Subject: Tracked carrier for supplies and casualties

Hello,

Our relief service takes supplies in and casualties out over forest paths, mud and rubble, where our vans can't go. We need an unmanned, battery-electric tracked carrier, driven by radio. We run and repair our machines ourselves, in small depots with hand tools. We want 500 a year and can pay about €16,000 each.

It carries 300 kg: boxes up to 1,300 mm long and 540 mm wide, or one person on our stretcher. The stretcher is 580 mm wide and longer than the vehicle may be, so it has to stick out at both ends. Boxes mustn't slide off on a slope. The crew will also put 20 kg packs on any flat top of the body.

The carrier travels in a van with a space 1,400 mm wide, 1,900 mm long and 1,500 mm high. The tail lift allows 350 kg empty.

Fully loaded, it should reach 6.5 km/h and run three hours at full speed on firm ground. It must restart on a 20° slope and stay put on 25° with the power off. We ask for 6 kW of drive power, as on our wheeled carriers, and 51.2 V batteries, to suit our chargers. We need 180 mm of ground clearance between the tracks and a mean ground pressure below 20 kPa.

It works in rain, mud and dust at up to 35 °C. The driver needs a view ahead, also at night, and a view behind. Branches will push against whatever carries the cameras; reckon with 200 N. Anyone at either end or beside the machine must be able to stop it by hand. A dead machine must be towable.

Please send us a proposal.

Regards,
Head of vehicles

The designer's answer:

### What 590 kg asks for

I allow 290 kg for the empty vehicle, so 590 kg or 5.79 kN loaded.

- Restart at 20°: 5,788 × sin 20° = 1,980 N, plus drag of a tenth of the force on the ground, 544 N. Together 2.52 kN.
- Parking at 25°: 5,788 × sin 25° = 2.45 kN.
- Ground pressure: 5,788 N / 20 kPa = 0.29 m² of track.
- Frame: three times the static load, for drops off stones.

### Where the stretcher and the machinery go

| Choice | Taken | Alternative | Why it loses |
|---|---|---|---|
| Load | Low bed between two pods over the tracks | Flat deck over everything | Must clear the tracks at 413 mm, against a bed at 335; batteries below it are reached only after unloading |
| Drive | Gear motor in each pod, chain to the sprocket | Gear motor on the sprocket shaft | Lying forward it is 371 mm long, but the main cross member is 214 mm ahead; it also sits in mud |
| Wheels | Pairs on rocking bogies | A sprung arm for each pair | Twelve sprung pivots to buy and maintain, against six plain ones |
| Pod skin | Flat and folded sheet, bolted | Moulded shells | Large tools for 500 a year strain the price; one dent costs a whole shell |

The bed has a barred gate at each end. Both fold down below floor level, so the stretcher passes over them. The narrowest place is 601 mm, between the bolt heads of the chain covers.

### Tracks that spread the weight

Each track is 180 mm wide, with 990 mm between its outer road axles: 2 × 0.18 × 0.99 = 0.356 m², or 16 kPa. Twelve wheel pairs carry about 480 N each on average. Two pairs share a bogie, which rocks 8° each way on bronze bushes.

The idler slides in the track beam, and an M16 screw moves it through 65 mm. That tensions the track, or slackens it for removal. Reversing at peak torque loads the idler with at most 4 kN (2 × 1,994 N). A tie bolt therefore cages the tension spring at 4.5 kN, so that only a stone in the track makes it yield. The caged spring comes out with the slide; undoing the tie bolt frees its 4.5 kN, so that needs a press.

### Torque from motor to ground

The sprocket has 15 teeth at 42 mm pitch, so its pitch radius is 100.3 mm. The restart needs 2,524 / 2 × 0.1003 = 127 Nm a side. A 3 kW, 4,000 rpm motor with a 20:1 gearbox gives 143 Nm less about a tenth for losses, so 128 Nm rated, and 200 Nm peak. At 200 rpm the track runs 200 × 0.63 m = 126 m/min, or 7.6 km/h.

The 1:1 chain has wheels of 45.7 mm radius and pulls 200 / 0.0457 = 4.4 kN at peak. A standard 10B-1 chain breaks at about 22 kN. An idler sprocket in a slot takes up wear. The 30 mm shaft runs in a flange bearing on each side of the track sprocket.

A spring-applied 8 Nm brake on each motor holds 160 Nm at the sprocket: 2 × 160 / 0.1003 = 3.19 kN. A pull handle in each tail releases it for towing by the four tow eyes.

### A frame under the bed

Two 60 × 80 × 2.5 cross members join the track beams. If the whole payload lands at the middle of one, with the shock factor, and the tracks bear it 932 mm apart, the moment is 8,830 × 932 / 4 = 2.06 kNm. With a section modulus of about 15,000 mm³ that is 137 MPa, against 355 MPa yield. The floor is an open grid of tubes and 8 mm rods, so mud falls through.

### Dry pods, cooled by filtered air

Panels close on 2 mm foam. The heads of the rivet nuts stop the squeeze at 1.5 mm, however hard the bolt is tightened. A fan in each tail draws air through filters in the nose and sides. 120 m³/h carries about 40 W/K, so an estimated 650 W of loss warms it by 16 K.

The long lids have a 3 mm deck plate on a folded pan. 200 N in the middle of a 235 mm span gives 33 MPa in the plate alone.

The camera mast is fixed: at 1,330 mm it fits the van without a folding joint.

### Materials and processes

| Pieces | Material | Process, and what it asks of the shape |
|---|---|---|
| Main cross members, pod uprights, track beams | S355 tube | Sawn, drilled, welded; straight cuts |
| Floor bars, grid rods | S235 | Sawn, drilled; rods pass through the bars |
| Drive plates, hangers, bogie carriers | S355 plate | Laser cut; the drive plates' threads tapped afterwards |
| Road and idler wheels | A380 | Die-cast with draft, bore reamed; 14,000 a year pay for dies |
| Tyres | Natural rubber | Moulded |
| Track sprockets | 450 HB wear steel | Laser cut, welded to turned S355 hubs after preheating |
| Drive shafts | 42CrMo4 | Turned, keyways milled, ground |
| Pod floors, noses, ribs | DC01 | Laser cut, deburred, folded; inside radius of one thickness |
| Walls, lids, chain covers | 5052 aluminium | Laser cut, deburred, some folded; saves mass |
| Gaskets, filters, battery pads | Foam | Die-cut flat |
| Control box | PC-ABS | Injection moulded with 1° draft |

Motors, gearboxes, brakes, tracks, chains, bearings and electrics are bought, largely in standard sizes that a depot can reorder.

### Wires and the stop circuit

Each pod has its own 51.2 V, 45 Ah pack, controller and motor, so no battery cable crosses the bed. One 12-core signal cable crosses in a steel tube under the floor. Five stop buttons lie in series with both contactor coils; pressing any one also closes the brakes. A reset button sits below the one on each outer wall. The control board's five plugs have different numbers of ways, so they can't be swapped. There are no hoses.

### Building and repairing it

Weld and coat the frame, hang the gates, then fit beams, bogies and sprockets. Bolt on the pod cores, then fit drives, batteries and wiring. Walls, lids and mast follow, and the tracks go on last with the idlers run back. In the depot, walls and lids unbolt, and each road wheel is held by one M10 bolt.

### Check against the brief

- **Payload 300 kg:** met for the cross members by the sum above, and with the load at the bed's rear end: 137 × 1,138 / 792 = 197 of 355 MPa. The four floor bars hold it, shock included, if they share it: 2,207 N × 792 mm / 4 / 2,750 mm³ = 159 of 235 MPa. With all of it at the overhanging front end they see 2,207 × 249 / 2,750 = 200 MPa. At the rear end, 316 mm out, it is 254 MPa, a miss unless the drive cross member takes enough of it, which must be worked out. A narrow load on the two inner bars alone gives 318 MPa at mid-span, also a miss: they need a thicker wall.
- **Boxes and stretcher:** met for size; 1,448 mm between the shut gates, 601 mm wide. With both gates down nothing else keeps the stretcher from sliding off a slope, so two lashing straps must come with each machine and go round the floor bars; they aren't in the model yet. They are to be tested at 25°, the steepest slope it must park on, and in a stop by button at full speed. That stop loads them harder: with one person and the stretcher, about 100 kg, it reaches 3,190 N / 390 kg = 8.2 m/s² if the tracks grip, against 4.1 m/s² on the slope.
- **Boxes held on slopes:** gates at both ends; latches to be tested.
- **Van space:** met; about 1,256 × 1,702 × 1,330 mm over stop buttons and antennas.
- **350 kg empty:** 290 kg estimated, perhaps 320; to be weighed.
- **6.5 km/h, 6 kW, 51.2 V:** met by rating; 7.6 km/h, capped at 6.5, 2 × 3 kW, 51.2 V.
- **Three hours:** to be tested, and doubtful. The packs give 4,608 Wh / 3 h = 1,536 W; at a drag of a tenth the tracks alone take about 1,220 W, which leaves little for drive losses, fans and electronics. The controllers therefore cap the speed at the 6.5 km/h asked for: 579 N × 1.81 m/s = 1,048 W, which leaves about 490 W. If a run still falls short, the packs must grow, at a cost in mass, and the pods must reach further forward to hold them; the van space is 198 mm longer than the machine.
- **20° restart:** met on paper by the 200 Nm peak: 127 Nm at 290 kg empty, 133 Nm at 320 kg. The 128 Nm rated leaves no margin for a long climb, so the motors' heating must be worked out; grip is to be tested.
- **25° parking:** met by brake torque, 3.19 against 2.45 kN; grip to be tested.
- **Clearance 180 mm:** met, about 195 mm under the frame's gussets, right beside the tracks.
- **20 kPa:** met, 16 kPa.
- **Rain, mud, dust, 35 °C:** to be tested.
- **Views ahead, at night and behind:** provided by three cameras.
- **Driven by radio:** provided by modem and antennas on the mast; range to be tested. The control software must also stop both tracks when the link fails.
- **20 kg packs:** deck plate met, 3 × 33 = 99 of 193 MPa with the shock factor; hinges and seals to be tested. The 590 kg leaves out packs on top of a full bed; the buyer must say how many.
- **200 N on the mast:** pushed from ahead, the front post sees 188 N × 342 mm / 2,750 mm³ = 23 of 235 MPa; a push from the side and the base plate are to be tested.
- **Hand stop all round:** met for reach, also with tall loads. One button sits on each nose, one on each pod's outer wall and one on the right tail; in the bed, cargo above about 290 mm could cover them. Each head lies 2.5 mm below the rim of an aluminium collar; whether branches still press it is to be tested. The van has 144 mm of width to spare.
- **Towing:** provided; to be tested. A release handle left locked keeps its brake open; a switch must then block driving, and isn't drawn yet.
- **Hand-tool repair:** met for panels, wheels and track tension. Tension springs, wheel bearings and pivot bushes need a press; do the depots have one?
- **€16,000:** not costed; the parts must be priced before we offer it. Sheet panels, bogies and standard drive parts serve it.

Still open: one floor rod bends at about 620 N, so heavy loads narrower than the 152 mm between the bars need thicker rods. A flat pack stops its own track, and the other would then swing the machine round; the control board therefore stops both as soon as either pack fails, which leaves the machine to be towed, perhaps with a casualty aboard; we must ask the buyer whether that will do. The battery lies on 7 mm of sponge, which the straps squeeze by 0.8 mm. That leaves 2.1 mm between the battery and the bolt heads under it, and 4.3 mm between its handles and the lid. A 5 mm pad of solid rubber might prove too stiff, and would leave 0.1 mm, which a drop could close and so damage the pack. The sponge must bear 35 kPa at a quarter squeeze, with about 1 mm still free: 0.037 m² × 35 kPa = 1.3 kN, against 18 kg × 9.81 × 3 = 530 N in a drop. A squeeze test has to confirm it. The control box has sharp inside corners, which must be rounded before its mould is made. Raw sheet edges can cut hands, so all sheets are deburred before coating, one more pass for each.

The speed cap and the stop of both tracks lie in the control software, and must work before release.

design.py (build123d, millimetres) builds the pieces and their assembly, and ends with product, the parts list, where each made piece names the folder of its shop programs. Its other words: bodies: what moves as one, the first standing still; joins: how the copies of a body hold; joints: a tree, each at 0 in the pose drawn; stops: copies that meet at the end of a range; couples: gears, screws, belts and cables; followers: pushed along until they touch; rolls: how it runs on the floor; springs: their two ends; cables: drawn only; order: each copy with the way it comes from, and how far; show: about six seconds of the product at work; along: threaded on before the wire is fixed; bends: pressed aside as the other moves; carries: the load of its use; yearly: how many are made in a year; spec: the ratings, loads, sizes and flows of such a product; drives: what moves each axis; tools: tool points with their payload. Part 1 of 4:

FILE: design.py
"""Tracked cargo and casualty carrier. The gate faces -y; the left pod, with the mast, lies at +x."""
from math import acos, atan2, cos, degrees, dist, pi, radians, sin, tan

from build123d import *


# ---------------------------------------------------------------- sizes

SIDES = {"left": 1, "right": -1}
SHEET, PLATE, DECK, BRACKET = 1.5, 2, 3, 6
CLEAR = {5: 5.5, 6: 7, 8: 9, 10: 11, 12: 13, 20: 20.5, 22: 22.5, 40: 40.5}
NUT_HOLE, NUT_HEAD, NUT_LENGTH = 9, 0.5, 14  # thin-head rivet nut M6
FOAM, FOAM_GAP, FOAM_HOLE = 2, 1.5, 14  # closed-cell gaskets, squeezed to the heads of flanged rivet nuts
WASHER = 1.6  # captive on each panel bolt
LOCK_WASHER = 1.5
SLIP = 0.2  # play of a tube or rod in the hole that it is welded into

# Running gear
TRACK_X, TRACK_WIDTH, TRACK_PITCH, TRACK_LINKS = 466, 180, 42, 81
TREAD, CARCASS, HORN, HORN_LANE, TRACK_WINDOW = 16, 12, 18, (28, 42), 18
WHEEL_R, WHEEL_PITCH, WHEEL_WIDTH, TYRE, WHEEL_HUB, RIM_DRAFT = 72.5, 198, 32, 8, 27, 0.5
LOADED_R = WHEEL_R - 0.5  # the tyres flatten under the weight
WHEEL_Z = TREAD + CARCASS + LOADED_R
HOUSING_HALF, AXLE_HALF, AXLE_TAP, AXLE_DRILL = 43, 69, 24, 30
ROAD_BEARING, ROAD_HOUSING = (20, 47, 14), 55  # 6204-2RS C3
IDLER_BEARING, IDLER_HOUSING = (25, 52, 15), 62  # 6205-2RS C3
SHOULDER, SEAT_PLAY, JOURNAL_PRESS, WHEEL_PLAY, END_FLOAT = 3, 0.01, 0.01, 0.06, 0.1  # bearing seats H7 and k5
SHROUD, SHROUD_LAP, SHROUD_GAP = 3, 4, 0.8  # each wheel laps over its housing and keeps mud from the bearing's seal
BOGIE_Y = [15 + k * 2 * WHEEL_PITCH for k in (-1, 0, 1)]
WHEEL_Y = [y + k * WHEEL_PITCH / 2 for y in BOGIE_Y for k in (-1, 1)]
PIVOT_Z, BOGIE_SWING, CARRIER, CARRIER_EYE = 145, 8, 10, 36.5
PIVOT_D, BUSH_D, BUSH_LENGTH, BUSH_FLANGE, SLEEVE_D, SLEEVE_LENGTH = 20, 26, 12, 3, 35, 53.6  # ISO 2795 bushes
BUFFER_D, BUFFER_HEIGHT, SPRING_BUFFER, BUFFER_PAD, BUFFER_STUD = 50, 25, 45, 4, 8
BEAM, BEAM_Z, BEAM_FRONT, BEAM_REAR = (60, 40, 4), 200, -570, 545
END_BOLTS, MID_BOLTS, SHOE_HALF, SHOE, GUSSET, GUSSET_Y = 50, 30, 65, 8, (70, 55), 22
HOOD_HALF, HOOD_OUT, HOOD_IN, HOOD_LOW, HOOD_CHAMFER = 68, TRACK_X + 62, TRACK_X - 82, 186, 30
HOOD_BOLTS = [(TRACK_X - 63, -15), (TRACK_X - 63, 15)]
IDLER_Y, IDLER_Z, IDLER_R = -685, 262, 90
IDLER_COVER, IDLER_BOLTS, HUB_WASHER = 108, 83, 60
ROLLER_Y, ROLLER_Z, ROLLER_R, ROLLER_WIDTH = 160, 340, 45, 50
SLIDE, SLIDE_FRONT, SLIDE_REAR, SLIDE_OUT, SLIDE_IN = (50, 30, 3), -700, -398, 10, 55
SLOT_Y = BOGIE_Y[0] - END_BOLTS - (SLIDE_IN - SLIDE_OUT) / 2 - IDLER_Y  # from the idler
SLOT_LENGTH = SLIDE_IN + SLIDE_OUT + 12
FORK, SEAT, SPRING_FRONT, SPRING_LENGTH, SPRING_D, SPRING_WIRE = 10, 6, -635, 195, 58, 10.5
# A tie bolt cages the spring at 4.5 kN, above the 3.8 kN that peak torque in reverse puts on the idler. The screw sets the track
# to 1 kN and runs the whole cartridge back to change it; only a stone in the track makes the idler recoil
GUIDE_D, SEAT_SPIGOT, SEAT_TAP, SEAT_DRILL, RECOIL = 36, 30, 24, 30, 20
CUP, CUP_SPIGOT, CUP_FLOOR, CUP_BORES, CUP_SOCKET = 10, 45, 8, (18.5, 26), (16.5, 6)
TIE_D, TIE_WALL, TIE_BOLT, TIE_HEAD, TIE_WASHER = 18, 2.5, 150, 12, 2.5
TIE_LENGTH = SPRING_LENGTH - SEAT_SPIGOT - CUP_SPIGOT + CUP_FLOOR
PLUG_D, PLUG_FLANGE, PLUG_LENGTH = CUP_BORES[1] + 0.05, 6, CUP + CUP_SPIGOT - CUP_FLOOR - TIE_WASHER - TIE_HEAD - RECOIL
BLOCK, BLOCK_Y, TENSION_SCREW, JAM_NUT = 16, SPRING_FRONT + SPRING_LENGTH + CUP + PLUG_FLANGE + SLIDE_IN + 1, 100, 8

# Drive
SPROCKET_Y, SPROCKET_Z, SPROCKET_TEETH, SPROCKET, TOOTH = 655, 280, 15, 12, 18
SPROCKET_R = SPROCKET_TEETH * TRACK_PITCH / (2 * pi) - CARCASS / 2
HUB_D, HUB_LENGTH, HUB_SCREW, SPACER_D, SPACER_WALL = 54, 64, -20, 38, 3.5
SHAFT_D, SHAFT_IN, SHAFT_OUT, SHAFT_TAP, SHAFT_DRILL = 30, 319.5, TRACK_X + 94, 20, 26
SHAFT_GROUND, HUB_BORE = SHAFT_D - 0.01, SHAFT_D + 0.02  # h6 and H7
KEY_WIDTH, KEY_HEIGHT, KEY_SEAT, KEYWAY_TOP, LONG_KEY, SHORT_KEY = 8, 7, 11, 18.3, 56, 32  # DIN 6885 8 x 7
FLANGE_SIDE, FLANGE_BOLTS, FLANGE_FOOT, INSERT = 108, 83, 13, (2, 40)  # flange bearing UCF206
CHAIN_X, CHAIN_PITCH, CHAIN_TEETH, CHAIN_SPAN, CHAIN_ROLLER = 324, 15.875, 18, 21, 10.16  # ISO 606 10B-1
CHAIN_R = CHAIN_PITCH / (2 * sin(pi / CHAIN_TEETH))
OUTPUT_Z = SPROCKET_Z + CHAIN_SPAN * CHAIN_PITCH
DRIVE_PLATE, OUTER_PLATE_X = 8, TRACK_X + 45
GEAR_RATIO, GEAR_PILOT, GEAR_BOLTS, GEAR_AXIS, GEAR_INPUT, GEAR_WIDTH, GEAR_FOOT = 20, 70, 68, 90, 115, 144, 4
MOTOR_SIDE, MOTOR_LENGTH, MOTOR_SPIGOT, MOTOR_SHAFT, MOTOR_BOLTS = 110, 210, 95, 19, 92  # servo frame 110
BRAKE_D, BRAKE_LENGTH, BRAKE_BOLTS, BRAKE_LEVER, BRAKE_TURN = 102, 46, 45, (85, 30), 120
TENSIONER_TEETH, TENSIONER, TENSIONER_TRAVEL, TENSIONER_Z = 14, 14, 60, SPROCKET_Z + 11 * CHAIN_PITCH  # the slot takes up 2.3% of wear
TENSIONER_Y = SPROCKET_Y - CHAIN_R - CHAIN_PITCH / (2 * sin(pi / TENSIONER_TEETH))
COVER_X, COVER_HALF, COVER_TOP, COVER_FRONT, COVER_KNEE, COVER_LOW = 306, 62, 678, 490, 540, 214
COVER_BOLTS = [(SPROCKET_Y + 20, 380), (SPROCKET_Y + 20, 540), (560, 350)]

# Frame
CROSS, CROSS_Z = (60, 80, 2.5), 255
CROSS_HALF = TRACK_X - BEAM[0] / 2 - SHOE
CROSS_Y = (BOGIE_Y[0], BOGIE_Y[2])
FRAME_TOP = CROSS_Z + CROSS[1] / 2
FRONT_CROSS, FRONT_CROSS_Y, DRIVE_CROSS, DRIVE_CROSS_Y = (40, 40, 2), -590, (40, 60, 2), 510
POST, POST_BOLTS, ARM_BOLT, TOW_X = (60, 20, 2), (20, 60), 70, 190
POST_GUSSET = (16, 50)  # it stays inside the hood and below the track's top run
DUCT_D, DUCT_WALL, DUCT_BEND, DUCT_Z, DUCT_RISE, DUCT_CABLE, GROMMET = 16, 1.5, 70, 245, 12, 7, 6  # from pod to pod
DUCT_Y = CROSS_Y[1] - (CROSS[0] + DUCT_D) / 2
APRON_RAIL, APRON_RAIL_Z, FRONT_RAIL = (20, 20, 1.5), 312, 280  # keeps the cargo from pressing the aprons into the tracks
SIDE_RAIL = DUCT_Y - DUCT_D / 2 - CROSS_Y[0] - POST[0] / 2
FLOOR_BAR, BAR_X, ROD_D, FLOOR_RODS, FLOOR_ROD_PITCH = (40, 40, 1.5), (93, 285), 8, 19, 70  # its top lies above the open gate
BAR_Z, BAR_EDGE = FRAME_TOP + FLOOR_BAR[1] / 2, BAR_X[1] + FLOOR_BAR[0] / 2

# Gates: heights count from the hinge
GATE_Y, GATE_Z, GATE_SWING, GATE_GAP = (-688, 785), 318, 100, 28
BAR_Y, BAR_LENGTH = sum(GATE_Y) / 2, GATE_Y[1] - GATE_Y[0] - 2 * GATE_GAP
BAR, UPRIGHT_PITCH, HEEL, GATE_HEIGHT, COPE, GATE_RODS = (50, 25, 1.5), 186, 18, 229, 4, (44, 104, 164)
GATE_EDGE = 1.5 * UPRIGHT_PITCH + BAR[0] / 2
RAIL_D, RAIL_WALL, RAIL_LENGTH = 20, 2.5, 632
LUG, LUG_BOLTS = 5, [(y, BAR_Z - GATE_Z + z) for y in (39, 56) for z in (-10, 10)]
STOP_PIN, STOP_PIN_Z, STOP_PIN_LENGTH = 12, 30, BAR[0] + 8
LATCH_Z, LATCH_THROW, STAY_Z, STAY_BACK, STAY_EYE, STAY_SHANK, STAY_HOLE = 148, 12, 130, 44, 2, 18, 9.2
BARREL_D, BARREL_IN, BARREL_OUT, BARREL_FLOOR, BARREL_BORES = 16, 252, 328, 6, (10.3, 9, 6.5)
PLUNGER_D, PLUNGER_X, PLUNGER_LENGTH, PLUNGER_TAP, PLUNGER_DRILL = 10, 296.5, 42, 13, 17
HANDLE_D, HANDLE_X, HANDLE_DROP, HANDLE_BEND, HANDLE_THREAD, COLLAR = 6, 186, 32, 9, 10, 4
HANDLE_LEGS = (PLUNGER_X + HANDLE_THREAD - HANDLE_X, 54, 16)
KEEPER, KEEPER_HEIGHT, KEEPER_RAMP = 10, 30, (-36, -11)  # the ramp pushes the bolt back as the gate shuts
LATCH_SPRING_D, LATCH_SPRING_WIRE, LATCH_SPRING = 8.4, 0.8, PLUNGER_X - BARREL_IN - BARREL_FLOOR

# Pods: x counts outward from the pod's middle, z from the top of its floor
POD_X, POD_Z, POD_HALF, POD_TOP = 470, 520, 130, 200
CORE = POD_HALF - PLATE - FOAM_GAP
WEB = CORE - 2 * SHEET
WALL_X, CORE_X = POD_X - POD_HALF, POD_X - CORE
ARM_TOP, POST_X = POD_Z - SHEET - NUT_HEAD, CORE_X + POST[1] / 2
DUCT_X = CORE_X + 15
LID_FRONT, SEAMS, TAIL, SEAM_GAP = -790, (140, 420), 823, 1
SKIRT, APRON, WALL_TOP, FRAME_LEG = -24, -220, 183, 158
PAN_TOP, ROOF, GASKET, GASKET_WIDTH = POD_TOP - DECK - NUT_HEAD, POD_TOP - DECK - FOAM_GAP, 4, 5
GASKET_SQUEEZE, SEAL, SEAL_SQUEEZE = 1.1, 3, 1
SILL = PAN_TOP - SHEET - GASKET + GASKET_SQUEEZE
TOP_ROW, MID_ROW, FOOT_ROW, LOW_ROW = 172, 32, 11, -14
LID_BOLT_X, FRONT_BOLTS, MID_LID_BOLTS, REAR_BOLTS, NOSE_BOLT = 99, (-745, -322, 101), (165, 385), (460, 795), -775
TOP_SPOTS = [[(y, TOP_ROW) for y in row] for row in (FRONT_BOLTS, MID_LID_BOLTS, REAR_BOLTS)]
LOW_SPOTS = [[(y, LOW_ROW) for y in row] for row in ((NOSE_BOLT, *FRONT_BOLTS[1:]), (232, 360), REAR_BOLTS)]
MID_SPOTS = [[(y, MID_ROW) for y in (NOSE_BOLT, *FRONT_BOLTS[1:])], [(MID_LID_BOLTS[0], FOOT_ROW), (392, FOOT_ROW)], [(REAR_BOLTS[1], FOOT_ROW)]]
MID_LID_SPOTS = [(k * x, y) for x, y in ((84, 158), (112, 185), (112, 378), (84, 404)) for k in (-1, 1)]
WALL_SPOTS = [a + b + c for a, b, c in zip(TOP_SPOTS, MID_SPOTS, LOW_SPOTS)]
POST_Z = (FRAME_TOP + ARM_TOP) / 2
POST_SPOTS = [[(y + POST_BOLTS[0], POST_Z - POD_Z + k * POST_BOLTS[1]) for k in (-1, 1)] for y in CROSS_Y]
INNER_SPOTS = [WALL_SPOTS[0] + POST_SPOTS[0], WALL_SPOTS[1], WALL_SPOTS[2] + POST_SPOTS[1]]
RIB_NUT, RIB_FLANGE, REAR_RIB_Y, REAR_FLANGE = 11, 88, SEAMS[1] + 14, 52  # the ribs' flanges back the walls' seams
RIB_Y = (FRONT_BOLTS[1] + RIB_NUT, FRONT_BOLTS[2] - RIB_NUT)
ROOF_WINDOWS = [(-88, 88, 170, 392), (-88, 88, 440, TAIL - 20)]
SEAM_LAP, SEAM_FOAM, DRAINS = 12, 2.5, [(-90, -800), (90, -800)]
TAIL_SPOTS, TAIL_PORT, TAIL_WINDOW = [(x, z) for x in (-108, 108) for z in (20, 150)], (74, 108), (-96, 96, 18, 172)
FAN_AT, FAN, FAN_DEPTH, FAN_FLANGE, FAN_BOLTS = (-26, 95), 116, 40, 140, 126
RELEASE_AT, RELEASE_PULL, RELEASE_DEPTH = (74, 48), 12, 28
STOP_AT, RESET_AT, GUARD_FLOOR = (356, 120), (356, 69), 1.5  # on the outer walls, where no cargo covers them
NOSE_STOP_AT, NOSE_NOTCH = (0, 17), 60  # the nose strip and the mud flap pass round the guard
NOSE_Y, KNEE, NOSE_SLOPE, FLAP, FLAP_DROP = -819.5, 46, 13.5, 4, 120
NOSE_FACE = NOSE_Y - NUT_HEAD - FLAP
NOSE_RUN = (WALL_TOP - KNEE) * tan(radians(NOSE_SLOPE))
NOSE = Plane((0, NOSE_Y, KNEE), (1, 0, 0), (0, -cos(radians(NOSE_SLOPE)), sin(radians(NOSE_SLOPE))))
STRIP_SPOTS, GRILLE_SPOTS = [(-105, 6), (105, 6)], [(x, v) for x in (-105, 105) for v in (19, 129)]
GRILLE_HEIGHT, GRILLE_LOW, GRILLE_PITCH, GRILLE_SLOT = 139, 28, 7.6, 3.8
GRILLE_ROWS = [(-60, 64), (-70, 76), (-73, 79), (-73, 79), (-73, 79), (-73, 79), (-73, 79), (-68, 79), (-42, 79), (-14, 78), (18, 76), (52, 70)]
LAMPS, LAMP_D = [(-37, 68), (38, 77)], 40
INLETS = [(-80, 80, 22, 42), (-80, 80, 103, 122), (-86, -64, 50, 95), (-10, 11, 50, 95), (65, 87, 50, 95)]  # behind the grille
HINGE_Y, HINGE_LENGTH, KNUCKLE, LID_SWING = [FRONT_BOLTS[1] + k * 242 for k in (-1.5, -0.5, 0.5, 1.5)], 50, 4, 120
LID_RIB_Y, LID_STAY, RIB_STAY, LID_STAY_BIGHT = RIB_Y[0] + 18, (20, 179), (-80, 178), (15, 81)
LOCK_X, LOCK_Y, LOCK_NOTCH = -84, (FRONT_BOLTS[1] - 310, FRONT_BOLTS[1] + 310), 62
GRIP_Y, GRIP = -400, (80, 18)  # finger lip of the lid
HATCH_Y, HATCH_Z, HATCH, HATCH_WINDOW, HATCH_BOLTS, HATCH_HINGE, HATCH_SWING = 274, 98, 96, 78, 60, 40, 175
HATCH_LIP, HATCH_LIPS, CATCH_Z = 14, (22, 43), HATCH_Z - HATCH / 2 - 10  # finger lips beside the catch
VENT_Y, VENT_Z, VENTS, VENT_PITCH, VENT_SLOT, FILTER = 473, 95, 5, 13, (110, 6), (76, 122, 5)

# Electrics in the pods
BATTERY, BATTERY_Y, PAD, STRAP_Y, STRAP_BOLT = (180, 400, 165), -545, 7, (-690, -440), 106
BATTERY_Z = SHEET + PAD - 0.8  # the straps press it into its pad
STRAP_WIDTH, STRAP_HALF, STRAP_TOP, STRAP_END = 30, BATTERY[0] / 2 + 1.5, BATTERY_Z + BATTERY[2] - NUT_HEAD, STRAP_BOLT + 10
FOOT, SPREADER, POWER_Z = 3, 4, 58
FUSE_AT, SHUNT_AT, CONTACTOR_AT, DRIVER_AT = (95, -205), (-95, -205), (0, -205), (-55, -20)
BOX_AT, JUNCTION_AT, CONVERTER_AT = (65, -30), (52, 120), (-40, 195)
HOLDER_FEET, CONTACTOR_FEET, BOX_FEET = [(0, -58), (0, 58)], [(0, -38), (0, 38)], [(0, -84), (0, 84)]
DRIVER_FEET = [(x, y) for x in (-48, 48) for y in (-96, 96)]
JUNCTION_FEET, CONVERTER_FEET = [(-55, 0), (55, 0)], [(-63, 0), (63, 0)]
BRANCH_AT, BRANCH_FEET, BRANCH_WAYS = (0, -143), [(-61, 0), (61, 0)], (-42, -14, 14, 42)
MOUNTS = [(FUSE_AT, HOLDER_FEET), (SHUNT_AT, HOLDER_FEET), (CONTACTOR_AT, CONTACTOR_FEET), (DRIVER_AT, DRIVER_FEET),
          (BOX_AT, BOX_FEET), (JUNCTION_AT, JUNCTION_FEET), (CONVERTER_AT, CONVERTER_FEET), (BRANCH_AT, BRANCH_FEET)]
STRAP_SPOTS = [(k * STRAP_BOLT, y) for y in STRAP_Y for k in (-1, 1)]
FLOOR_SPOTS = [(at[0] + x, at[1] + y) for at, feet in MOUNTS for x, y in feet] + STRAP_SPOTS
ARM_SPOTS = [(k * ARM_BOLT, y) for y in CROSS_Y for k in (-1, 1)]
GEAR_FOOT_X = CORE_X + DRIVE_PLATE + GEAR_WIDTH - POD_X
DRIVE_ARM_SPOTS = [(-ARM_BOLT, SPROCKET_Y), (54, SPROCKET_Y - 18), (54, SPROCKET_Y + 18)]
SERVICE_X, SERVICE_PITCH = 85, 40
BOX, BOX_WALL, BOX_DRAFT, BOX_SCREWS, BOX_WINDOW = (110, 150, 36), 3, 1, (90, 128), (72, 11)
BOARD, BOARD_Y, BOARD_Z, BOARD_SCREWS, BOARD_PLUGS = (76, 110, 1.6), 16, 12, (66, 76), (-28, -15, 0, 15, 28)

# Mast: the head's sizes count from its top front edge
HEAD_Y, HEAD_Z, HEAD_WIDTH, HEAD_LENGTH, HEAD_DEPTH, HEAD_SLOPE = 100, 1218, 290, 410, 78, 3.5
HEAD, BELLY = Pos(POD_X, HEAD_Y, HEAD_Z), Plane.XY.offset(-HEAD_DEPTH)
HEAD_SPOTS = [(x, y) for x in (-131, 131) for y in (60, 205, 350)] + [(x, y) for x in (-57, 57) for y in (14, HEAD_LENGTH - 14)]
LENS_Z, LEDGE, LEDGE_Z = -36, (100, 50, 4), -59
SIDE_BOLT, BELLY_BOLTS = (390, -38), [(-126, 32), (126, 32)]
THERMAL_AT, LTE_AT, HEAD_GLAND, MODEM_AT, PUCK_AT, DIPOLE_AT = (72, 45), (-88, 45), (50, 340), (0, 200), (85, 345), (35, 365)
MAST_LEAN, FOOT_RISE, LUG_DROP, MAST_LUG, MAST_END, MAST_LOCK, MAST_HOLE = 20, 22, 25, 3, 14, 55, 8.5
MAST_SLEEVE, STIFFENER = 12, (46, 216, 20)
FRONT_MAST, FRONT_MAST_Y, REAR_MAST, REAR_MAST_X, REAR_MAST_Y = (40, 40, 1.5), 195, (20, 40, 1.5), 110, 350
MAST_Z, DECK_GLAND = POD_Z + POD_TOP + FOOT_RISE, (55, 372)
MAST_LENGTH = (HEAD_Z - HEAD_DEPTH - LUG_DROP - MAST_Z) / cos(radians(MAST_LEAN))

TOP, FRONT, SIDE = Plane.XY, Plane.XZ, Plane.YZ
X, Y, Z = Vector(1, 0, 0), Vector(0, 1, 0), Vector(0, 0, 1)


# ---------------------------------------------------------------- sketches

def outline(plane, corners):
    """A polygon; a third number rounds that corner."""
    with BuildSketch(plane) as sketch:
        flat = [c[:2] for c in corners]
        clockwise = sum(a[0] * b[1] - a[1] * b[0] for a, b in zip(flat, flat[1:] + flat[:1])) < 0
        Polygon(*(flat[::-1] if clockwise else flat), align=None)
        for corner in corners:
            if len(corner) > 2 and corner[2]:
                fillet(sketch.vertices().sort_by_distance((*corner[:2], 0))[0], corner[2])
    return sketch.sketch


def panel(plane, x0, x1, y0, y1, r=0):
    return outline(plane, [(x0, y0, r), (x1, y0, r), (x1, y1, r), (x0, y1, r)])


def centred(plane, width, height, r=0, at=(0, 0)):
    return panel(plane, at[0] - width / 2, at[0] + width / 2, at[1] - height / 2, at[1] + height / 2, r)


def discs(plane, d, spots=((0, 0),)):
    with BuildSketch(plane) as sketch:
        with Locations(*spots):
            Circle(d / 2)
    return sketch.sketch


def slots(plane, width, runs):
    """Round-ended slots, each from one centre to the other."""
    with BuildSketch(plane) as sketch:
        for a, b in runs:
            with Locations(((a[0] + b[0]) / 2, (a[1] + b[1]) / 2)):
                SlotCenterToCenter(dist(a, b), width, rotation=degrees(atan2(b[1] - a[1], b[0] - a[0])))
    return sketch.sketch


def hexagon(plane, flats):
    with BuildSketch(plane) as sketch:
        RegularPolygon(flats / 2, 6, major_radius=False)
    return sketch.sketch


def ring(plane, outer, bore):
    with BuildSketch(plane) as sketch:
        Circle(outer / 2)
        Circle(bore / 2, mode=Mode.SUBTRACT)
    return sketch.sketch


def box_section(plane, width, height, wall):
    with BuildSketch(plane) as sketch:
        RectangleRounded(width, height, 2 * wall)
        RectangleRounded(width - 2 * wall, height - 2 * wall, wall, mode=Mode.SUBTRACT)
    return sketch.sketch


def keyed_bore(plane, d=HUB_BORE, width=KEY_WIDTH, top=KEYWAY_TOP):
    with BuildSketch(plane) as sketch:
        Circle(d / 2)
        Rectangle(top, width, align=(Align.MIN, Align.CENTER))
    return sketch.sketch


def folded(plane, line, t):
    """The section of a folded sheet that lies to the left of the line. All inside radii are one thickness."""
    line = [Vector(p) for p in line]
    ways = [(b - a).normalized() for a, b in zip(line, line[1:])]
    near, far = [], []
    for p, a, b in zip(line, ways[:1] + ways, ways + ways[-1:]):
        q, turn = p + Z.cross(a + b) * (t / (1 + a.dot(b))), a.cross(b).Z
        radii = (0, 0) if abs(turn) < 1e-9 else (2 * t, t) if turn > 0 else (t, 2 * t)
        near.append((p.X, p.Y, radii[0]))
        far.append((q.X, q.Y, radii[1]))
    return outline(plane, near + far[::-1])


def flange(at, out, up, height, t):
    """The section of a square flange: it leaves a sheet's outer face at `at`, going `out`, and rises `up` to height."""
    with BuildSketch(Plane(at, out, out.cross(up))) as sketch:
        with BuildLine():
            RadiusArc((0, 0), (2 * t, 2 * t), -2 * t)
            Polyline((2 * t, 2 * t), (2 * t, height), (t, height), (t, 2 * t))
            RadiusArc((t, 2 * t), (0, t), t)
            Line((0, t), (0, 0))
        make_face()
    return sketch.sketch


def polar(r, angle, about=(0, 0)):
    return about[0] + r * cos(radians(angle)), about[1] + r * sin(radians(angle))


def square(width, height=None, about=(0, 0)):
    return [(about[0] + i * width / 2, about[1] + j * (height or width) / 2) for i in (-1, 1) for j in (-1, 1)]


def both_ends(half):
    """A turned profile that is the same at both ends."""
    return [(r, -z) for r, z in half[::-1]] + half


def side_about(y, z):
    """The side plane of a piece whose origin lies at the vehicle's y and z."""
    return Plane((0, -y, -z), Y, X)


def other_hand(part):
    with BuildPart() as p:
        add(part)
        mirror(about=SIDE, mode=Mode.REPLACE)
    return p.part


CUT = Mode.SUBTRACT


# ---------------------------------------------------------------- frame

def make_cross_member():
    top = TOP.offset(CROSS[1] / 2)
    with BuildPart() as p:
        extrude(box_section(SIDE, *CROSS), CROSS_HALF, both=True)
        extrude(discs(top, NUT_HOLE, [(k * x, y) for x, y in HOOD_BOLTS for k in (-1, 1)]), -CROSS[2], mode=CUT)
    return p.part


def make_front_cross_member():
    return tube(SIDE, FRONT_CROSS, 2 * BAR_EDGE)


def make_drive_cross_member():
    return tube(SIDE, DRIVE_CROSS, 2 * OUTER_PLATE_X)


FLOOR_ROD_Y = [(k - (FLOOR_RODS - 1) / 2) * FLOOR_ROD_PITCH for k in range(FLOOR_RODS)]


def make_inner_floor_bar():
    with BuildPart() as p:
        extrude(box_section(FRONT, *FLOOR_BAR), BAR_LENGTH / 2, both=True)
        extrude(discs(SIDE, ROD_D + SLIP, [(y, 0) for y in FLOOR_ROD_Y]), FLOOR_BAR[0], both=True, mode=CUT)
    return p.part


def make_outer_floor_bar():
    spots = [(k * (BAR_LENGTH / 2 + GATE_GAP - y), GATE_Z + z - BAR_Z) for y, z in LUG_BOLTS for k in (-1, 1)]
    with BuildPart() as p:
        add(make_inner_floor_bar())
        extrude(discs(SIDE, NUT_HOLE, spots), FLOOR_BAR[0], mode=CUT)
    return p.part


def make_grid_rod():
    with BuildPart() as p:
        extrude(discs(SIDE, ROD_D), GATE_EDGE, both=True)
    return p.part


def make_pod_upright():
    with BuildPart() as p:
        extrude(box_section(TOP, POST[1], POST[0], POST[2]), ARM_TOP - POST_Z, both=True)
        extrude(discs(SIDE, NUT_HOLE, [(POST_BOLTS[0], k * POST_BOLTS[1]) for k in (-1, 1)]), -POST[1], mode=CUT)
    return p.part


def make_pod_arm():
    with BuildPart() as p:
        extrude(box_section(SIDE, *POST), CORE - POST[1], both=True)
        extrude(discs(TOP, NUT_HOLE, [(-ARM_BOLT, 0), (ARM_BOLT, 0)]), POST[1], mode=CUT)
    return p.part


def make_drive_arm():
    """It ties the drive plate to the pod's floor, and carries the gearbox's foot."""
    with BuildPart() as p:
        extrude(box_section(SIDE.offset(DRIVE_PLATE - CORE), *POST), 2 * CORE - POST[1] - DRIVE_PLATE)
        extrude(discs(TOP, NUT_HOLE, [(x, y - SPROCKET_Y) for x, y in DRIVE_ARM_SPOTS]), POST[1], mode=CUT)
    return p.part


def tube(plane, section, length):
    with BuildPart() as p:
        extrude(box_section(plane, *section), length / 2, both=True)
    return p.part


def make_side_rail():
    return tube(FRONT, APRON_RAIL, SIDE_RAIL)


def make_front_rail():
    return tube(FRONT, APRON_RAIL, FRONT_RAIL)


DUCT_LEG = POD_Z + DUCT_RISE - DUCT_Z


def make_cross_duct():
    """One tube from floor to floor; the cable's M8 plug passes its bends."""
    with BuildPart() as p:
        with BuildLine(FRONT) as path:
            FilletPolyline((-DUCT_X, DUCT_LEG), (-DUCT_X, 0), (DUCT_X, 0), (DUCT_X, DUCT_LEG), radius=DUCT_BEND)
        sweep(ring(Plane((-DUCT_X, 0, DUCT_LEG)), DUCT_D, DUCT_D - 2 * DUCT_WALL), path.line)
    return p.part


def make_duct_grommet():
    with BuildPart() as p:
        extrude(ring(TOP, DUCT_D, DUCT_CABLE), PLATE)
        extrude(ring(TOP, DUCT_D - 2 * DUCT_WALL + 0.3, DUCT_CABLE), -GROMMET)
    return p.part


def hanger(bolts, head=(), t=BRACKET):
    """A cheek that hangs a bogie from the beam; its origin is the pivot."""
    half, row = bolts + SHOE_HALF - END_BOLTS, BEAM_Z - PIVOT_Z
    edge = [(14, -20, 10), (half, row - 18, 6), (half, row + 14, 4), *head]
    with BuildPart() as p:
        extrude(outline(SIDE, edge + [(-y, z, r) for y, z, r in edge[::-1]]), t / 2, both=True)
        extrude(discs(SIDE, CLEAR[12], [(0, 0), (-bolts, row), (bolts, row)]), t, both=True, mode=CUT)
    return p.part


def make_end_hanger():
    return hanger(END_BOLTS)


def make_middle_hanger():
    return hanger(MID_BOLTS)


def make_beam_shoe():
    half = CROSS[0] / 2 + 8
    return hanger(END_BOLTS, [(half, 95, 6), (half, FRAME_TOP - PIVOT_Z, 4)], SHOE)


def make_shoe_gusset():
    with BuildPart() as p:
        extrude(outline(FRONT, [(0, 0), (-GUSSET[0], 0), (-GUSSET[0], -6), (-8, -GUSSET[1]), (0, -GUSSET[1])]), BRACKET / 2, both=True)
    return p.part


def make_upright_gusset():
    reach, height = POST_GUSSET
    with BuildPart() as p:
        extrude(outline(FRONT, [(0, 0), (reach, 0), (reach, BRACKET), (BRACKET, height), (0, height)]), BRACKET / 2, both=True)
    return p.part


def make_drive_plate():
    """Its nose is welded to the rear upright and hooks under the cross member, which take the track's pull."""
    side, axis, output = side_about(SPROCKET_Y, SPROCKET_Z), (SPROCKET_Y, SPROCKET_Z), (SPROCKET_Y, OUTPUT_Z)
    front, rear, top, shelf = SPROCKET_Y - 56, SPROCKET_Y + 56, OUTPUT_Z + 56, TENSIONER_Z + 30
    nose, chin = CROSS_Y[1] + CROSS[0] / 2, CROSS_Z - CROSS[1] / 2
    with BuildPart() as p:
        extrude(outline(side, [(DRIVE_CROSS_Y, COVER_LOW), (rear, COVER_LOW), (rear, top, 12), (front, top, 12), (front, shelf, 8),
                               (538, shelf, 12), (538, 330, 20), (nose, 330), (nose, chin), (nose - 50, chin),
                               (nose - 50, chin - 12, 6), (nose + 10, chin - 12)]), DRIVE_PLATE / 2, both=True)
        for opening in (discs(side, 56, [axis]), discs(side, 10, square(FLANGE_BOLTS, about=axis)),
                        discs(side, GEAR_PILOT + 0.4, [output]), discs(side, CLEAR[8], square(GEAR_BOLTS, about=output)), discs(side, 6, COVER_BOLTS),
                        slots(side, CLEAR[12], [((TENSIONER_Y, TENSIONER_Z), (TENSIONER_Y + TENSIONER_TRAVEL, TENSIONER_Z))]),
                        centred(side, DRIVE_CROSS[0] + SLIP, DRIVE_CROSS[1] + SLIP, 2 * DRIVE_CROSS[2], (DRIVE_CROSS_Y, FRAME_TOP - DRIVE_CROSS[1] / 2))):
            extrude(opening, DRIVE_PLATE, both=True, mode=CUT)
    return p.part


def make_chain_pan():
    """It shuts the chain cover from below; its drain slots pass no finger."""
    front, half = DRIVE_CROSS_Y + DRIVE_CROSS[0] / 2, (CORE_X - COVER_X - PLATE) / 2
    with BuildPart() as p:
        extrude(folded(SIDE, [(front, FRAME_TOP - 35), (front, COVER_LOW), (SPROCKET_Y + 56, COVER_LOW)], PLATE), half, both=True)
        extrude(slots(TOP.offset(COVER_LOW), 6, [((-8, y), (8, y)) for y in range(555, 700, 28)]), PLATE, mode=CUT)
    return p.part


def make_bearing_plate():
    nose = DRIVE_CROSS_Y - SPROCKET_Y - 28
    with BuildPart() as p:
        extrude(outline(SIDE, [(nose, -54, 8), (54, -54, 12), (54, 54, 12), (-54, 54, 12), (nose, 23, 8)]), DRIVE_PLATE / 2, both=True)
        for opening in (discs(SIDE, 56), discs(SIDE, 10, square(FLANGE_BOLTS)), discs(SIDE, 44, [(-82, -6)])):
            extrude(opening, DRIVE_PLATE, both=True, mode=CUT)
    return p.part


def tow_eye(section):
    """A ring that is welded all round its cross member."""
    face, top = section[0] / 2, section[1] / 2 + 10
    with BuildPart() as p:
        extrude(outline(SIDE, [(-face - 10, top, 12), (face + 12, top, 12), (face + 52, 16, 18), (face + 52, -16, 18), (face + 12, -top, 12),
                               (-face - 10, -top, 12)]), DRIVE_PLATE / 2, both=True)
        extrude(centred(SIDE, section[0] + SLIP, section[1] + SLIP, 2 * section[2]), DRIVE_PLATE, both=True, mode=CUT)
        extrude(discs(SIDE, 24, [(face + 26, 0)]), DRIVE_PLATE, both=True, mode=CUT)
    return p.part


def make_tow_eye():
    return tow_eye(CROSS)


def make_rear_tow_eye():
    return tow_eye(DRIVE_CROSS)


# ---------------------------------------------------------------- gates

def make_inner_upright():
    with BuildPart() as p:
        extrude(box_section(TOP.offset(-HEEL), *BAR), HEEL + GATE_HEIGHT - COPE)
        extrude(discs(SIDE, RAIL_D, [(0, GATE_HEIGHT)]), BAR[0], both=True, mode=CUT)
        extrude(discs(SIDE, RAIL_D + SLIP), BAR[0], both=True, mode=CUT)
        extrude(discs(SIDE, ROD_D + SLIP, [(0, z) for z in GATE_RODS]), BAR[0], both=True, mode=CUT)
    return p.part


def make_outer_upright():
    with BuildPart() as p:
        add(make_inner_upright())
        extrude(discs(SIDE, BARREL_D + SLIP, [(0, LATCH_Z)]), BAR[0], both=True, mode=CUT)
        extrude(discs(SIDE, STAY_HOLE, [(0, STAY_Z)]), BAR[0], both=True, mode=CUT)
        extrude(discs(SIDE, STOP_PIN + SLIP, [(0, STOP_PIN_Z)]), BAR[0], both=True, mode=CUT)
    return p.part


def make_upright_cap():
    with BuildPart() as p:
        extrude(centred(TOP, BAR[0] + 1, BAR[1] + 1, 3), -PLATE)
    return p.part


def make_stop_pin():
    return dowel(STOP_PIN, STOP_PIN_LENGTH)


def make_rail_plug():
    with BuildPart() as p:
        revolve(outline(FRONT, [(0, -10), (RAIL_D / 2 - RAIL_WALL + 0.25, -10), (RAIL_D / 2 - RAIL_WALL + 0.25, 0), (RAIL_D / 2, 0),
                                (RAIL_D / 2, PLATE, 1), (0, PLATE)]), Axis.Z)
    return p.part


def make_gate_rail():
    with BuildPart() as p:
        extrude(ring(SIDE, RAIL_D, RAIL_D - 2 * RAIL_WALL), RAIL_LENGTH / 2, both=True)
    return p.part


def make_gate_lug():
    """The stop pin meets its upper horn with the gate shut, and its lower horn with the gate open."""
    r, down, tip = STOP_PIN / 2, 90 + GATE_SWING, STOP_PIN_Z + 8
    face, end, top, low = polar(r, down + 90), LUG_BOLTS[-1][0] + 9, FRAME_TOP + FLOOR_BAR[1] - GATE_Z, -29
    with BuildPart() as p:
        extrude(outline(SIDE, [(r, tip, 2), (r + 15, tip, 4), (r + 24, top, 6), (end, top, 4), (end, low, 4), (-34, low, 4), (*polar(tip, down, face), 2),
                               (*polar(18, down, face), 3), (-top, top, 12), (r, top, 3)]), LUG / 2, both=True)
        extrude(discs(SIDE, RAIL_D + 0.6), LUG, both=True, mode=CUT)
        extrude(discs(SIDE, CLEAR[6], LUG_BOLTS), LUG, both=True, mode=CUT)
    return p.part


def make_latch_barrel():
    length, step = BARREL_OUT - BARREL_IN, PLUNGER_X - LATCH_THROW - BARREL_IN
    with BuildPart() as p:
        extrude(ring(TOP, BARREL_D, BARREL_BORES[2]), length)
        extrude(discs(TOP.offset(BARREL_FLOOR), BARREL_BORES[1]), length, mode=CUT)
        extrude(discs(TOP.offset(step), BARREL_BORES[0]), length, mode=CUT)
    return p.part


PLUNGER_NOSE = [(PLUNGER_D / 2, PLUNGER_LENGTH - 2), (PLUNGER_D / 2 - 3, PLUNGER_LENGTH)]


def make_latch_plunger():
    with BuildPart() as p:
        revolve(outline(FRONT, [(0, 0), (PLUNGER_D / 2, 0), *PLUNGER_NOSE, (0, PLUNGER_LENGTH)]), Axis.Z)
        extrude(discs(TOP, 5), PLUNGER_DRILL, mode=CUT)
        extrude(discs(TOP, 6), PLUNGER_TAP, mode=CUT)
    return p.part


def make_latch_handle():
    tip = HANDLE_LEGS[0]
    with BuildPart() as p:
        with BuildLine(FRONT) as path:
            FilletPolyline((tip, 0), (0, 0), (0, -HANDLE_DROP), (HANDLE_LEGS[1], -HANDLE_DROP), (HANDLE_LEGS[1], HANDLE_LEGS[2] - HANDLE_DROP), radius=HANDLE_BEND)
        sweep(discs(SIDE.offset(tip), HANDLE_D), path.line)
    return p.part


def make_latch_spring():
    return bush(LATCH_SPRING_D - 2 * LATCH_SPRING_WIRE, LATCH_SPRING_D, LATCH_SPRING)


KEEPER_SECTION = [(0, KEEPER_RAMP[0]), (1, KEEPER_RAMP[0]), (KEEPER, KEEPER_RAMP[1]), (KEEPER, STAY_BACK + 12), (0, STAY_BACK + 12)]


def make_latch_keeper():
    with BuildPart() as p:
        extrude(outline(TOP, KEEPER_SECTION), KEEPER_HEIGHT / 2, both=True)
        extrude(discs(SIDE, CLEAR[10]), KEEPER, mode=CUT)
        extrude(discs(SIDE, CLEAR[6], [(STAY_BACK, 0)]), KEEPER, mode=CUT)
    return p.part


def make_stay_eye():
    with BuildPart() as p:
        extrude(discs(SIDE, 13), STAY_EYE / 2, both=True)
        extrude(panel(SIDE, -3, 3, -STAY_SHANK, 0), STAY_EYE / 2, both=True)
        extrude(discs(SIDE, 6.4), STAY_EYE, both=True, mode=CUT)
    return p.part


# ---------------------------------------------------------------- running gear

BEAM_BOLTS = [[y - half, y + half] for y, half in zip(BOGIE_Y, (END_BOLTS, MID_BOLTS, END_BOLTS))]


def make_track_beam():
    with BuildPart() as p:
        extrude(box_section(FRONT.offset(-BEAM_REAR), *BEAM), BEAM_REAR - BEAM_FRONT)
        extrude(discs(SIDE, CLEAR[12], [(y, 0) for pair in BEAM_BOLTS for y in pair]), BEAM[0], both=True, mode=CUT)
        extrude(discs(TOP, 8, [(0, y) for y in WHEEL_Y]), -BEAM[1], mode=CUT)
    return p.part


def make_hood():
    top = FRAME_TOP + NUT_HEAD + SHEET
    out, low = HOOD_OUT - TRACK_X, HOOD_LOW - top
    with BuildPart() as p:
        extrude(folded(FRONT, [(out, low), (out, -HOOD_CHAMFER), (out - HOOD_CHAMFER, 0), (HOOD_IN - TRACK_X, 0)], SHEET), HOOD_HALF - 2 * SHEET, both=True)
        for k in (-1, 1):
            extrude(flange((out, k * (HOOD_HALF - 2 * SHEET), low), Y * k, -X, 24, SHEET), -low - HOOD_CHAMFER - 8, dir=Z)
        extrude(discs(TOP, CLEAR[6], [(x - TRACK_X, y) for x, y in HOOD_BOLTS]), -SHEET, mode=CUT)
    return p.part


def make_bogie_carrier():
    axles = [(k * WHEEL_PITCH / 2, WHEEL_Z - PIVOT_Z) for k in (-1, 1)]
    with BuildPart() as p:
        for shape in (slots(SIDE, 42, [((0, 0), axle) for axle in axles]), discs(SIDE, 2 * CARRIER_EYE, axles), discs(SIDE, 58)):
            extrude(shape, CARRIER / 2, both=True)
        extrude(discs(SIDE, ROAD_HOUSING + SLIP, axles), CARRIER, both=True, mode=CUT)
        extrude(discs(SIDE, SLEEVE_D + SLIP), CARRIER, both=True, mode=CUT)
    return p.part


def make_pivot_sleeve():
    with BuildPart() as p:
        extrude(ring(TOP, SLEEVE_D, BUSH_D), SLEEVE_LENGTH / 2, both=True)
        chamfer(p.edges().filter_by(GeomType.CIRCLE).group_by(SortBy.RADIUS)[0], 0.5)
    return p.part


PIN_PROFILE = [(PIVOT_D / 2 - 0.06, BEAM[0] / 2 - 0.5), (PIVOT_D / 2 - 0.56, BEAM[0] / 2)]
PIN_BORE = 12.5


def make_pivot_pin():
    with BuildPart() as p:
        revolve(outline(FRONT, both_ends([*PIN_PROFILE, (PIN_BORE / 2, BEAM[0] / 2)])), Axis.Z)
    return p.part


def make_pivot_bush():
    with BuildPart() as p:
        extrude(ring(TOP, 32, PIVOT_D), BUSH_FLANGE)
        extrude(ring(TOP, BUSH_D + 0.05, PIVOT_D), -BUSH_LENGTH)
    return p.part


def seat_profile(bearing):
    """A housing's bearing seat, from its shoulder to its lead-in."""
    r, floor = (bearing[1] + SEAT_PLAY) / 2, HOUSING_HALF - bearing[2] - END_FLOAT
    return [(r - SHOULDER + 0.5, floor), (r, floor), (r, HOUSING_HALF - 0.8), (r + 0.8, HOUSING_HALF)]


def housing(bearing, d):
    with BuildPart() as p:
        revolve(outline(FRONT, both_ends([*seat_profile(bearing), (d / 2, HOUSING_HALF)])), Axis.Z)
    return p.part


def make_road_housing():
    return housing(ROAD_BEARING, ROAD_HOUSING)


def make_idler_housing():
    return housing(IDLER_BEARING, IDLER_HOUSING)


def journal_profile(bearing):
    """An axle's journal, from its shoulder to its lead-in."""
    r, seat, shoulder = (bearing[0] + JOURNAL_PRESS) / 2, (bearing[0] - WHEEL_PLAY) / 2, HOUSING_HALF - bearing[2]
    return [(bearing[0] / 2 + SHOULDER, shoulder), (r, shoulder), (r, HOUSING_HALF - 1), (seat, HOUSING_HALF), (seat, AXLE_HALF - 1), (seat - 1, AXLE_HALF)]


def axle(bearing):
    with BuildPart() as p:
        revolve(outline(FRONT, both_ends([*journal_profile(bearing), (0, AXLE_HALF)])), Axis.Z)
        for k in (-1, 1):
            extrude(discs(TOP.offset(k * AXLE_HALF), 8.5), -k * AXLE_DRILL, mode=CUT)
            extrude(discs(TOP.offset(k * AXLE_HALF), 10), -k * AXLE_TAP, mode=CUT)
    return p.part


def make_road_axle():
    return axle(ROAD_BEARING)


def make_idler_axle():
    return axle(IDLER_BEARING)


RIM_IN, RIM_OUT, WHEEL_WEB = 2, 2 + WHEEL_WIDTH, WHEEL_HUB - 4


def wheel_back(radius, bore, housing_d):
    """The inner side of a wheel, from the bore over the shroud to the rim's outer edge."""
    rim, hub, shroud = radius - TYRE, bore / 2, housing_d / 2 + SHROUD_GAP
    return [(hub + 4, 0), (hub + 5, WHEEL_WEB, 2), (shroud - 0.6, WHEEL_WEB, 2), (shroud, -SHROUD_LAP), (shroud + SHROUD - 0.6, -SHROUD_LAP),
            (shroud + SHROUD, WHEEL_WEB, 2), (rim - 4.5, WHEEL_WEB, 2), (rim - 3.6, RIM_IN), (rim - RIM_DRAFT, RIM_IN), (rim, RIM_OUT)]

def wheel(radius, bore, housing_d, windows, stock=0):
    """windows: (diameter, spots) of each set of cored holes. stock: left in the bore by the die's tapered core."""
    rim, hole = radius - TYRE, bore / 2
    with BuildPart() as p:
        revolve(outline(FRONT, [(hole - stock, 0), *wheel_back(radius, bore, housing_d), (rim - 4, RIM_OUT), (rim - 4.5, WHEEL_HUB, 2),
                                (hole - 3 * stock, WHEEL_HUB)]), Axis.Z)
        for d, spots in windows:
            with Locations(*[(x, y, WHEEL_WEB) for x, y in spots]):
                Cone(d / 2, d / 2 + 0.4, WHEEL_HUB - WHEEL_WEB, align=(Align.CENTER, Align.CENTER, Align.MIN), mode=CUT)
    return p.part


def make_road_wheel(stock=0):
    return wheel(WHEEL_R, ROAD_BEARING[0], ROAD_HOUSING, [(14, [polar(44, k * 60) for k in range(6)])], stock)


def make_idler_wheel(stock=0):
    return wheel(IDLER_R, IDLER_BEARING[0], IDLER_HOUSING, [(34, [polar(56, k * 90) for k in range(4)]), (CLEAR[8], square(IDLER_BOLTS))], stock)


def make_idler_cover():
    with BuildPart() as p:
        extrude(centred(TOP, IDLER_COVER, IDLER_COVER, 14), PLATE)
        extrude(discs(TOP, HUB_WASHER + 4), PLATE, mode=CUT)
        extrude(discs(TOP, CLEAR[8], square(IDLER_BOLTS)), PLATE, mode=CUT)
    return p.part


def make_hub_cap():
    r = HUB_WASHER / 2 - 0.04
    with BuildPart() as p:
        revolve(outline(FRONT, [(r, 0), (r + SHEET, 0), (r + SHEET, 8), (22, 17, 6), (0, 17), (0, 15.5), (21.4, 15.5, 5), (r, 7.4)]), Axis.Z)
    return p.part


def tyre_profile(radius):
    rim = radius - TYRE + 0.03  # room for the bond
    return [(rim - RIM_DRAFT, RIM_IN), (radius, RIM_IN, 3), (radius, RIM_OUT, 3), (rim, RIM_OUT)]


def tyre(radius):
    with BuildPart() as p:
        revolve(outline(FRONT, tyre_profile(radius)), Axis.Z)
    return p.part


def make_road_tyre():
    return tyre(WHEEL_R)


def make_idler_tyre():
    return tyre(IDLER_R)


def make_buffer(height):
    with BuildPart() as p:
        revolve(outline(FRONT, [(0, BUFFER_STUD), (4, BUFFER_STUD), (4, 0), (BUFFER_D / 2, 0), (BUFFER_D / 2 - 3, -height, 5), (0, -height)]), Axis.Z)
    return p.part


def make_buffer_pad():
    return bush(8, BUFFER_D - 6, BUFFER_PAD)


def make_tension_slide():
    with BuildPart() as p:
        extrude(box_section(FRONT.offset(IDLER_Y - SLIDE_REAR), *SLIDE), SLIDE_REAR - SLIDE_FRONT)
        with BuildSketch(SIDE):
            with Locations((SLOT_Y, 0)):
                SlotOverall(SLOT_LENGTH, CLEAR[12])
        extrude(amount=SLIDE[0], both=True, mode=CUT)
    return p.part


def make_idler_fork():
    """It stands on the slide, and its back carries the spring seat."""
    foot, back, eye = BEAM_Z + SLIDE[1] / 2 - IDLER_Z, SPRING_FRONT - SEAT - IDLER_Y, IDLER_HOUSING / 2 + 11
    with BuildPart() as p:
        extrude(outline(SIDE, [(-12, foot), (back, foot), (back, eye, 8), (-eye, eye, 40), (-eye, -22, 20)]), FORK / 2, both=True)
        extrude(discs(SIDE, IDLER_HOUSING + SLIP), FORK, both=True, mode=CUT)
    return p.part


def spigot_profile(flange_depth, length):
    """A flange for the spring's end, and a spigot that guides it."""
    return [(SPRING_D / 2, flange_depth), (GUIDE_D / 2, flange_depth), (GUIDE_D / 2, flange_depth + length - 1), (GUIDE_D / 2 - 1, flange_depth + length)]


def make_spring_seat():
    end = TOP.offset(SEAT + SEAT_SPIGOT)
    with BuildPart() as p:
        revolve(outline(FRONT, [(0, 0), (SPRING_D / 2, 0), *spigot_profile(SEAT, SEAT_SPIGOT), (0, SEAT + SEAT_SPIGOT)]), Axis.Z)
        extrude(discs(end, 10.2), -SEAT_DRILL, mode=CUT)
        extrude(discs(end, 12), -SEAT_TAP, mode=CUT)
    return p.part


def make_tension_spring():
    return bush(SPRING_D - 2 * SPRING_WIRE, SPRING_D, SPRING_LENGTH)


CUP_HOLLOW = [(CUP_BORES[1] / 2 + 0.5, 0), (CUP_BORES[1] / 2, 0.5), (CUP_BORES[1] / 2, CUP + CUP_SPIGOT - CUP_FLOOR), (CUP_BORES[0] / 2, CUP + CUP_SPIGOT - CUP_FLOOR)]
PLUG_PROFILE = [(GUIDE_D / 2, PLUG_FLANGE), (PLUG_D / 2, PLUG_FLANGE), (PLUG_D / 2, PLUG_FLANGE + PLUG_LENGTH - 1), (PLUG_D / 2 - 1, PLUG_FLANGE + PLUG_LENGTH)]


def make_spring_cup():
    """It slides on the tie sleeve; the tie bolt's head lies in its hollow."""
    with BuildPart() as p:
        revolve(outline(FRONT, [(SPRING_D / 2, 0), *spigot_profile(CUP, CUP_SPIGOT), (CUP_BORES[0] / 2, CUP + CUP_SPIGOT), *CUP_HOLLOW[::-1]]), Axis.Z)
    return p.part


def make_cup_plug():
    """The tension screw bears in its socket, and the tie bolt's head ends the recoil on its tip."""
    with BuildPart() as p:
        revolve(outline(FRONT, [(0, 0), (GUIDE_D / 2, 0), *PLUG_PROFILE, (0, PLUG_FLANGE + PLUG_LENGTH)]), Axis.Z)
        extrude(discs(TOP, CUP_SOCKET[0]), CUP_SOCKET[1], mode=CUT)
    return p.part


def make_tie_sleeve():
    return bush(TIE_D - 2 * TIE_WALL, TIE_D, TIE_LENGTH)


def make_screw_block():
    foot = BEAM_Z + BEAM[1] / 2 - IDLER_Z
    with BuildPart() as p:
        extrude(outline(FRONT, [(-21, foot), (21, foot), (21, 21, 12), (-21, 21, 12)]), -BLOCK)
        extrude(discs(FRONT, 16), -BLOCK, mode=CUT)
    return p.part


def make_roller_post():
    """An arm that rises rearward from the beam; it bridges the middle hanger."""
    foot, bridge, middle, half = BEAM_Z - 6 - ROLLER_Z, BEAM_Z + 17 - ROLLER_Z, BOGIE_Y[1] - ROLLER_Y, MID_BOLTS + 19
    with BuildPart() as p:
        extrude(outline(SIDE, [(22, 8, 13), (-4, 22, 13), (-110, -80, 30), (middle - half - 24, -94, 8), (middle - half - 24, foot, 3), (middle - half, foot, 3),
                               (middle - half, bridge, 3), (middle + half, bridge, 3), (middle + half, foot, 3), (-56, foot, 3), (-56, -92, 20), (14, -20, 13)]),
                BRACKET / 2, both=True)
        extrude(discs(SIDE, CLEAR[12]), BRACKET, both=True, mode=CUT)
    return p.part


def make_return_roller():
    with BuildPart() as p:
        extrude(ring(TOP, 2 * ROLLER_R, 20.1), ROLLER_WIDTH / 2, both=True)
        fillet(p.edges().filter_by(GeomType.CIRCLE).group_by(SortBy.RADIUS)[-1], 3)
    return p.part


def make_roller_sleeve():
    end, face = BEAM[0] / 2, ROLLER_WIDTH / 2 + 0.1
    with BuildPart() as p:
        revolve(outline(FRONT, both_ends([(10, face), (14, face), (14, end), (6.1, end)])), Axis.Z)
    return p.part


def track_runs():
    """The wheels that the track's inner face wraps, as (centre, radius, angle on, angle off), starting at the sprocket."""
    wheels = [((SPROCKET_Y, SPROCKET_Z), SPROCKET_R), ((ROLLER_Y, ROLLER_Z), ROLLER_R), ((IDLER_Y, IDLER_Z), IDLER_R),
              ((WHEEL_Y[0], WHEEL_Z), LOADED_R), ((WHEEL_Y[-1], WHEEL_Z), LOADED_R)]
    off = [degrees(atan2(b[1] - a[1], b[0] - a[0]) - acos((r - q) / dist(a, b))) % 360 for (a, r), (b, q) in zip(wheels, wheels[1:] + wheels[:1])]
    return [(c, r, on, to) for (c, r), on, to in zip(wheels, [off[-1] - 360] + off, off)]


def track_stations(phase):
    """One place a pitch on the track's inner face, x pointing outward. The pitch is even along the cords."""
    runs, legs = track_runs(), []
    for (c, r, on, off), (e, q, _, _) in zip(runs, runs[1:] + runs[:1]):
        legs += [(radians(off - on) * (r + CARCASS / 2), c, r, on, off), (dist(polar(r, off, c), polar(q, off, e)), c, r, off, off)]
    total, stations = sum(leg[0] for leg in legs), []
    for k in range(TRACK_LINKS):
        along = (radians(-runs[0][2]) * (SPROCKET_R + CARCASS / 2) + (k + phase) * total / TRACK_LINKS) % total
        for length, c, r, on, off in legs:
            if along <= length:
                angle = on + (off - on) * along / length
                stations.append(Pos(*polar(along * (on == off), angle + 90, polar(r, angle, c))) * Rot(0, 0, angle))
                break
            along -= length
    return stations


def track_loop(depth):
    runs = track_runs()
    with BuildSketch(SIDE) as sketch:
        with BuildLine():
            for (c, r, on, off), (e, q, _, _) in zip(runs, runs[1:] + runs[:1]):
                CenterArc(c, r + depth, on, off - on)
                Line(polar(r + depth, off, c), polar(q + depth, off, e))
        make_face()
    return sketch.sketch


def make_track():
    bars, holes = track_stations(0.5), track_stations(0)
    with BuildPart() as p:
        extrude(track_loop(CARCASS), TRACK_WIDTH / 2, both=True)
        extrude(track_loop(0), TRACK_WIDTH, both=True, mode=CUT)
        with BuildSketch(SIDE):  # tread bars
            with Locations(*bars):
                Polygon((CARCASS - 2, -12), (CARCASS + TREAD, -6), (CARCASS + TREAD, 6), (CARCASS - 2, 12), align=None)
        extrude(amount=TRACK_WIDTH / 2, both=True)
        with BuildSketch(SIDE.offset(HORN_LANE[0]), SIDE.offset(-HORN_LANE[1])):  # guide horns
            with Locations(*bars):
                Polygon((2, -12), (2, 12), (-HORN, 5), (-HORN, -5), align=None)
        extrude(amount=HORN_LANE[1] - HORN_LANE[0])
        with BuildSketch(SIDE):  # drive windows between the steel cores; the teeth push mud out through them
            with Locations(*holes):
                Rectangle(2 * CARCASS + 2, TRACK_WINDOW)
        extrude(amount=TRACK_WINDOW / 2, both=True, mode=CUT)
        split(bisect_by=TOP)
    return p.part


# ---------------------------------------------------------------- drive

TOOTH_FLANK = [(-2, 8.5), (TOOTH / 3, 8), (2 * TOOTH / 3, 6.8), (TOOTH, 4.3)]


def make_track_sprocket():
    with BuildPart() as p:
        with BuildSketch():
            Circle(SPROCKET_R)
            with PolarLocations(SPROCKET_R, SPROCKET_TEETH):
                Polygon(*both_ends(TOOTH_FLANK[::-1]), align=None)
            with PolarLocations(60, 5):
                Circle(22, mode=CUT)
            Circle((HUB_D + SLIP) / 2, mode=CUT)
        extrude(amount=SPROCKET / 2, both=True)
    return p.part


def make_sprocket_hub():
    with BuildPart() as p:
        extrude(ring(TOP, HUB_D, HUB_BORE), HUB_LENGTH / 2, both=True)
        chamfer(p.edges().filter_by(GeomType.CIRCLE).group_by(SortBy.RADIUS)[0], 0.5)
        extrude(panel(TOP, 0, KEYWAY_TOP, -KEY_WIDTH / 2, KEY_WIDTH / 2), HUB_LENGTH, both=True, mode=CUT)
        extrude(discs(SIDE, 6, [(0, HUB_SCREW)]), HUB_D, mode=CUT)
    return p.part


def hub_spacer(length):
    """The two hold the sprocket between the bearings."""
    return bush(SPACER_D - 2 * SPACER_WALL, SPACER_D, length)


INNER_SPACER = TRACK_X - HUB_LENGTH / 2 - CORE_X - DRIVE_PLATE - INSERT[1] - 0.5
OUTER_SPACER = OUTER_PLATE_X + DRIVE_PLATE + INSERT[0] - TRACK_X - HUB_LENGTH / 2


def make_inner_spacer():
    return hub_spacer(INNER_SPACER)


def make_outer_spacer():
    return hub_spacer(OUTER_SPACER)


SHAFT_LENGTH = SHAFT_OUT - SHAFT_IN
KEY_SEATS = [(-KEY_WIDTH, SHORT_KEY),
             (TRACK_X - SHAFT_IN - (LONG_KEY - KEY_WIDTH) / 2, TRACK_X - SHAFT_IN + (LONG_KEY - KEY_WIDTH) / 2)]
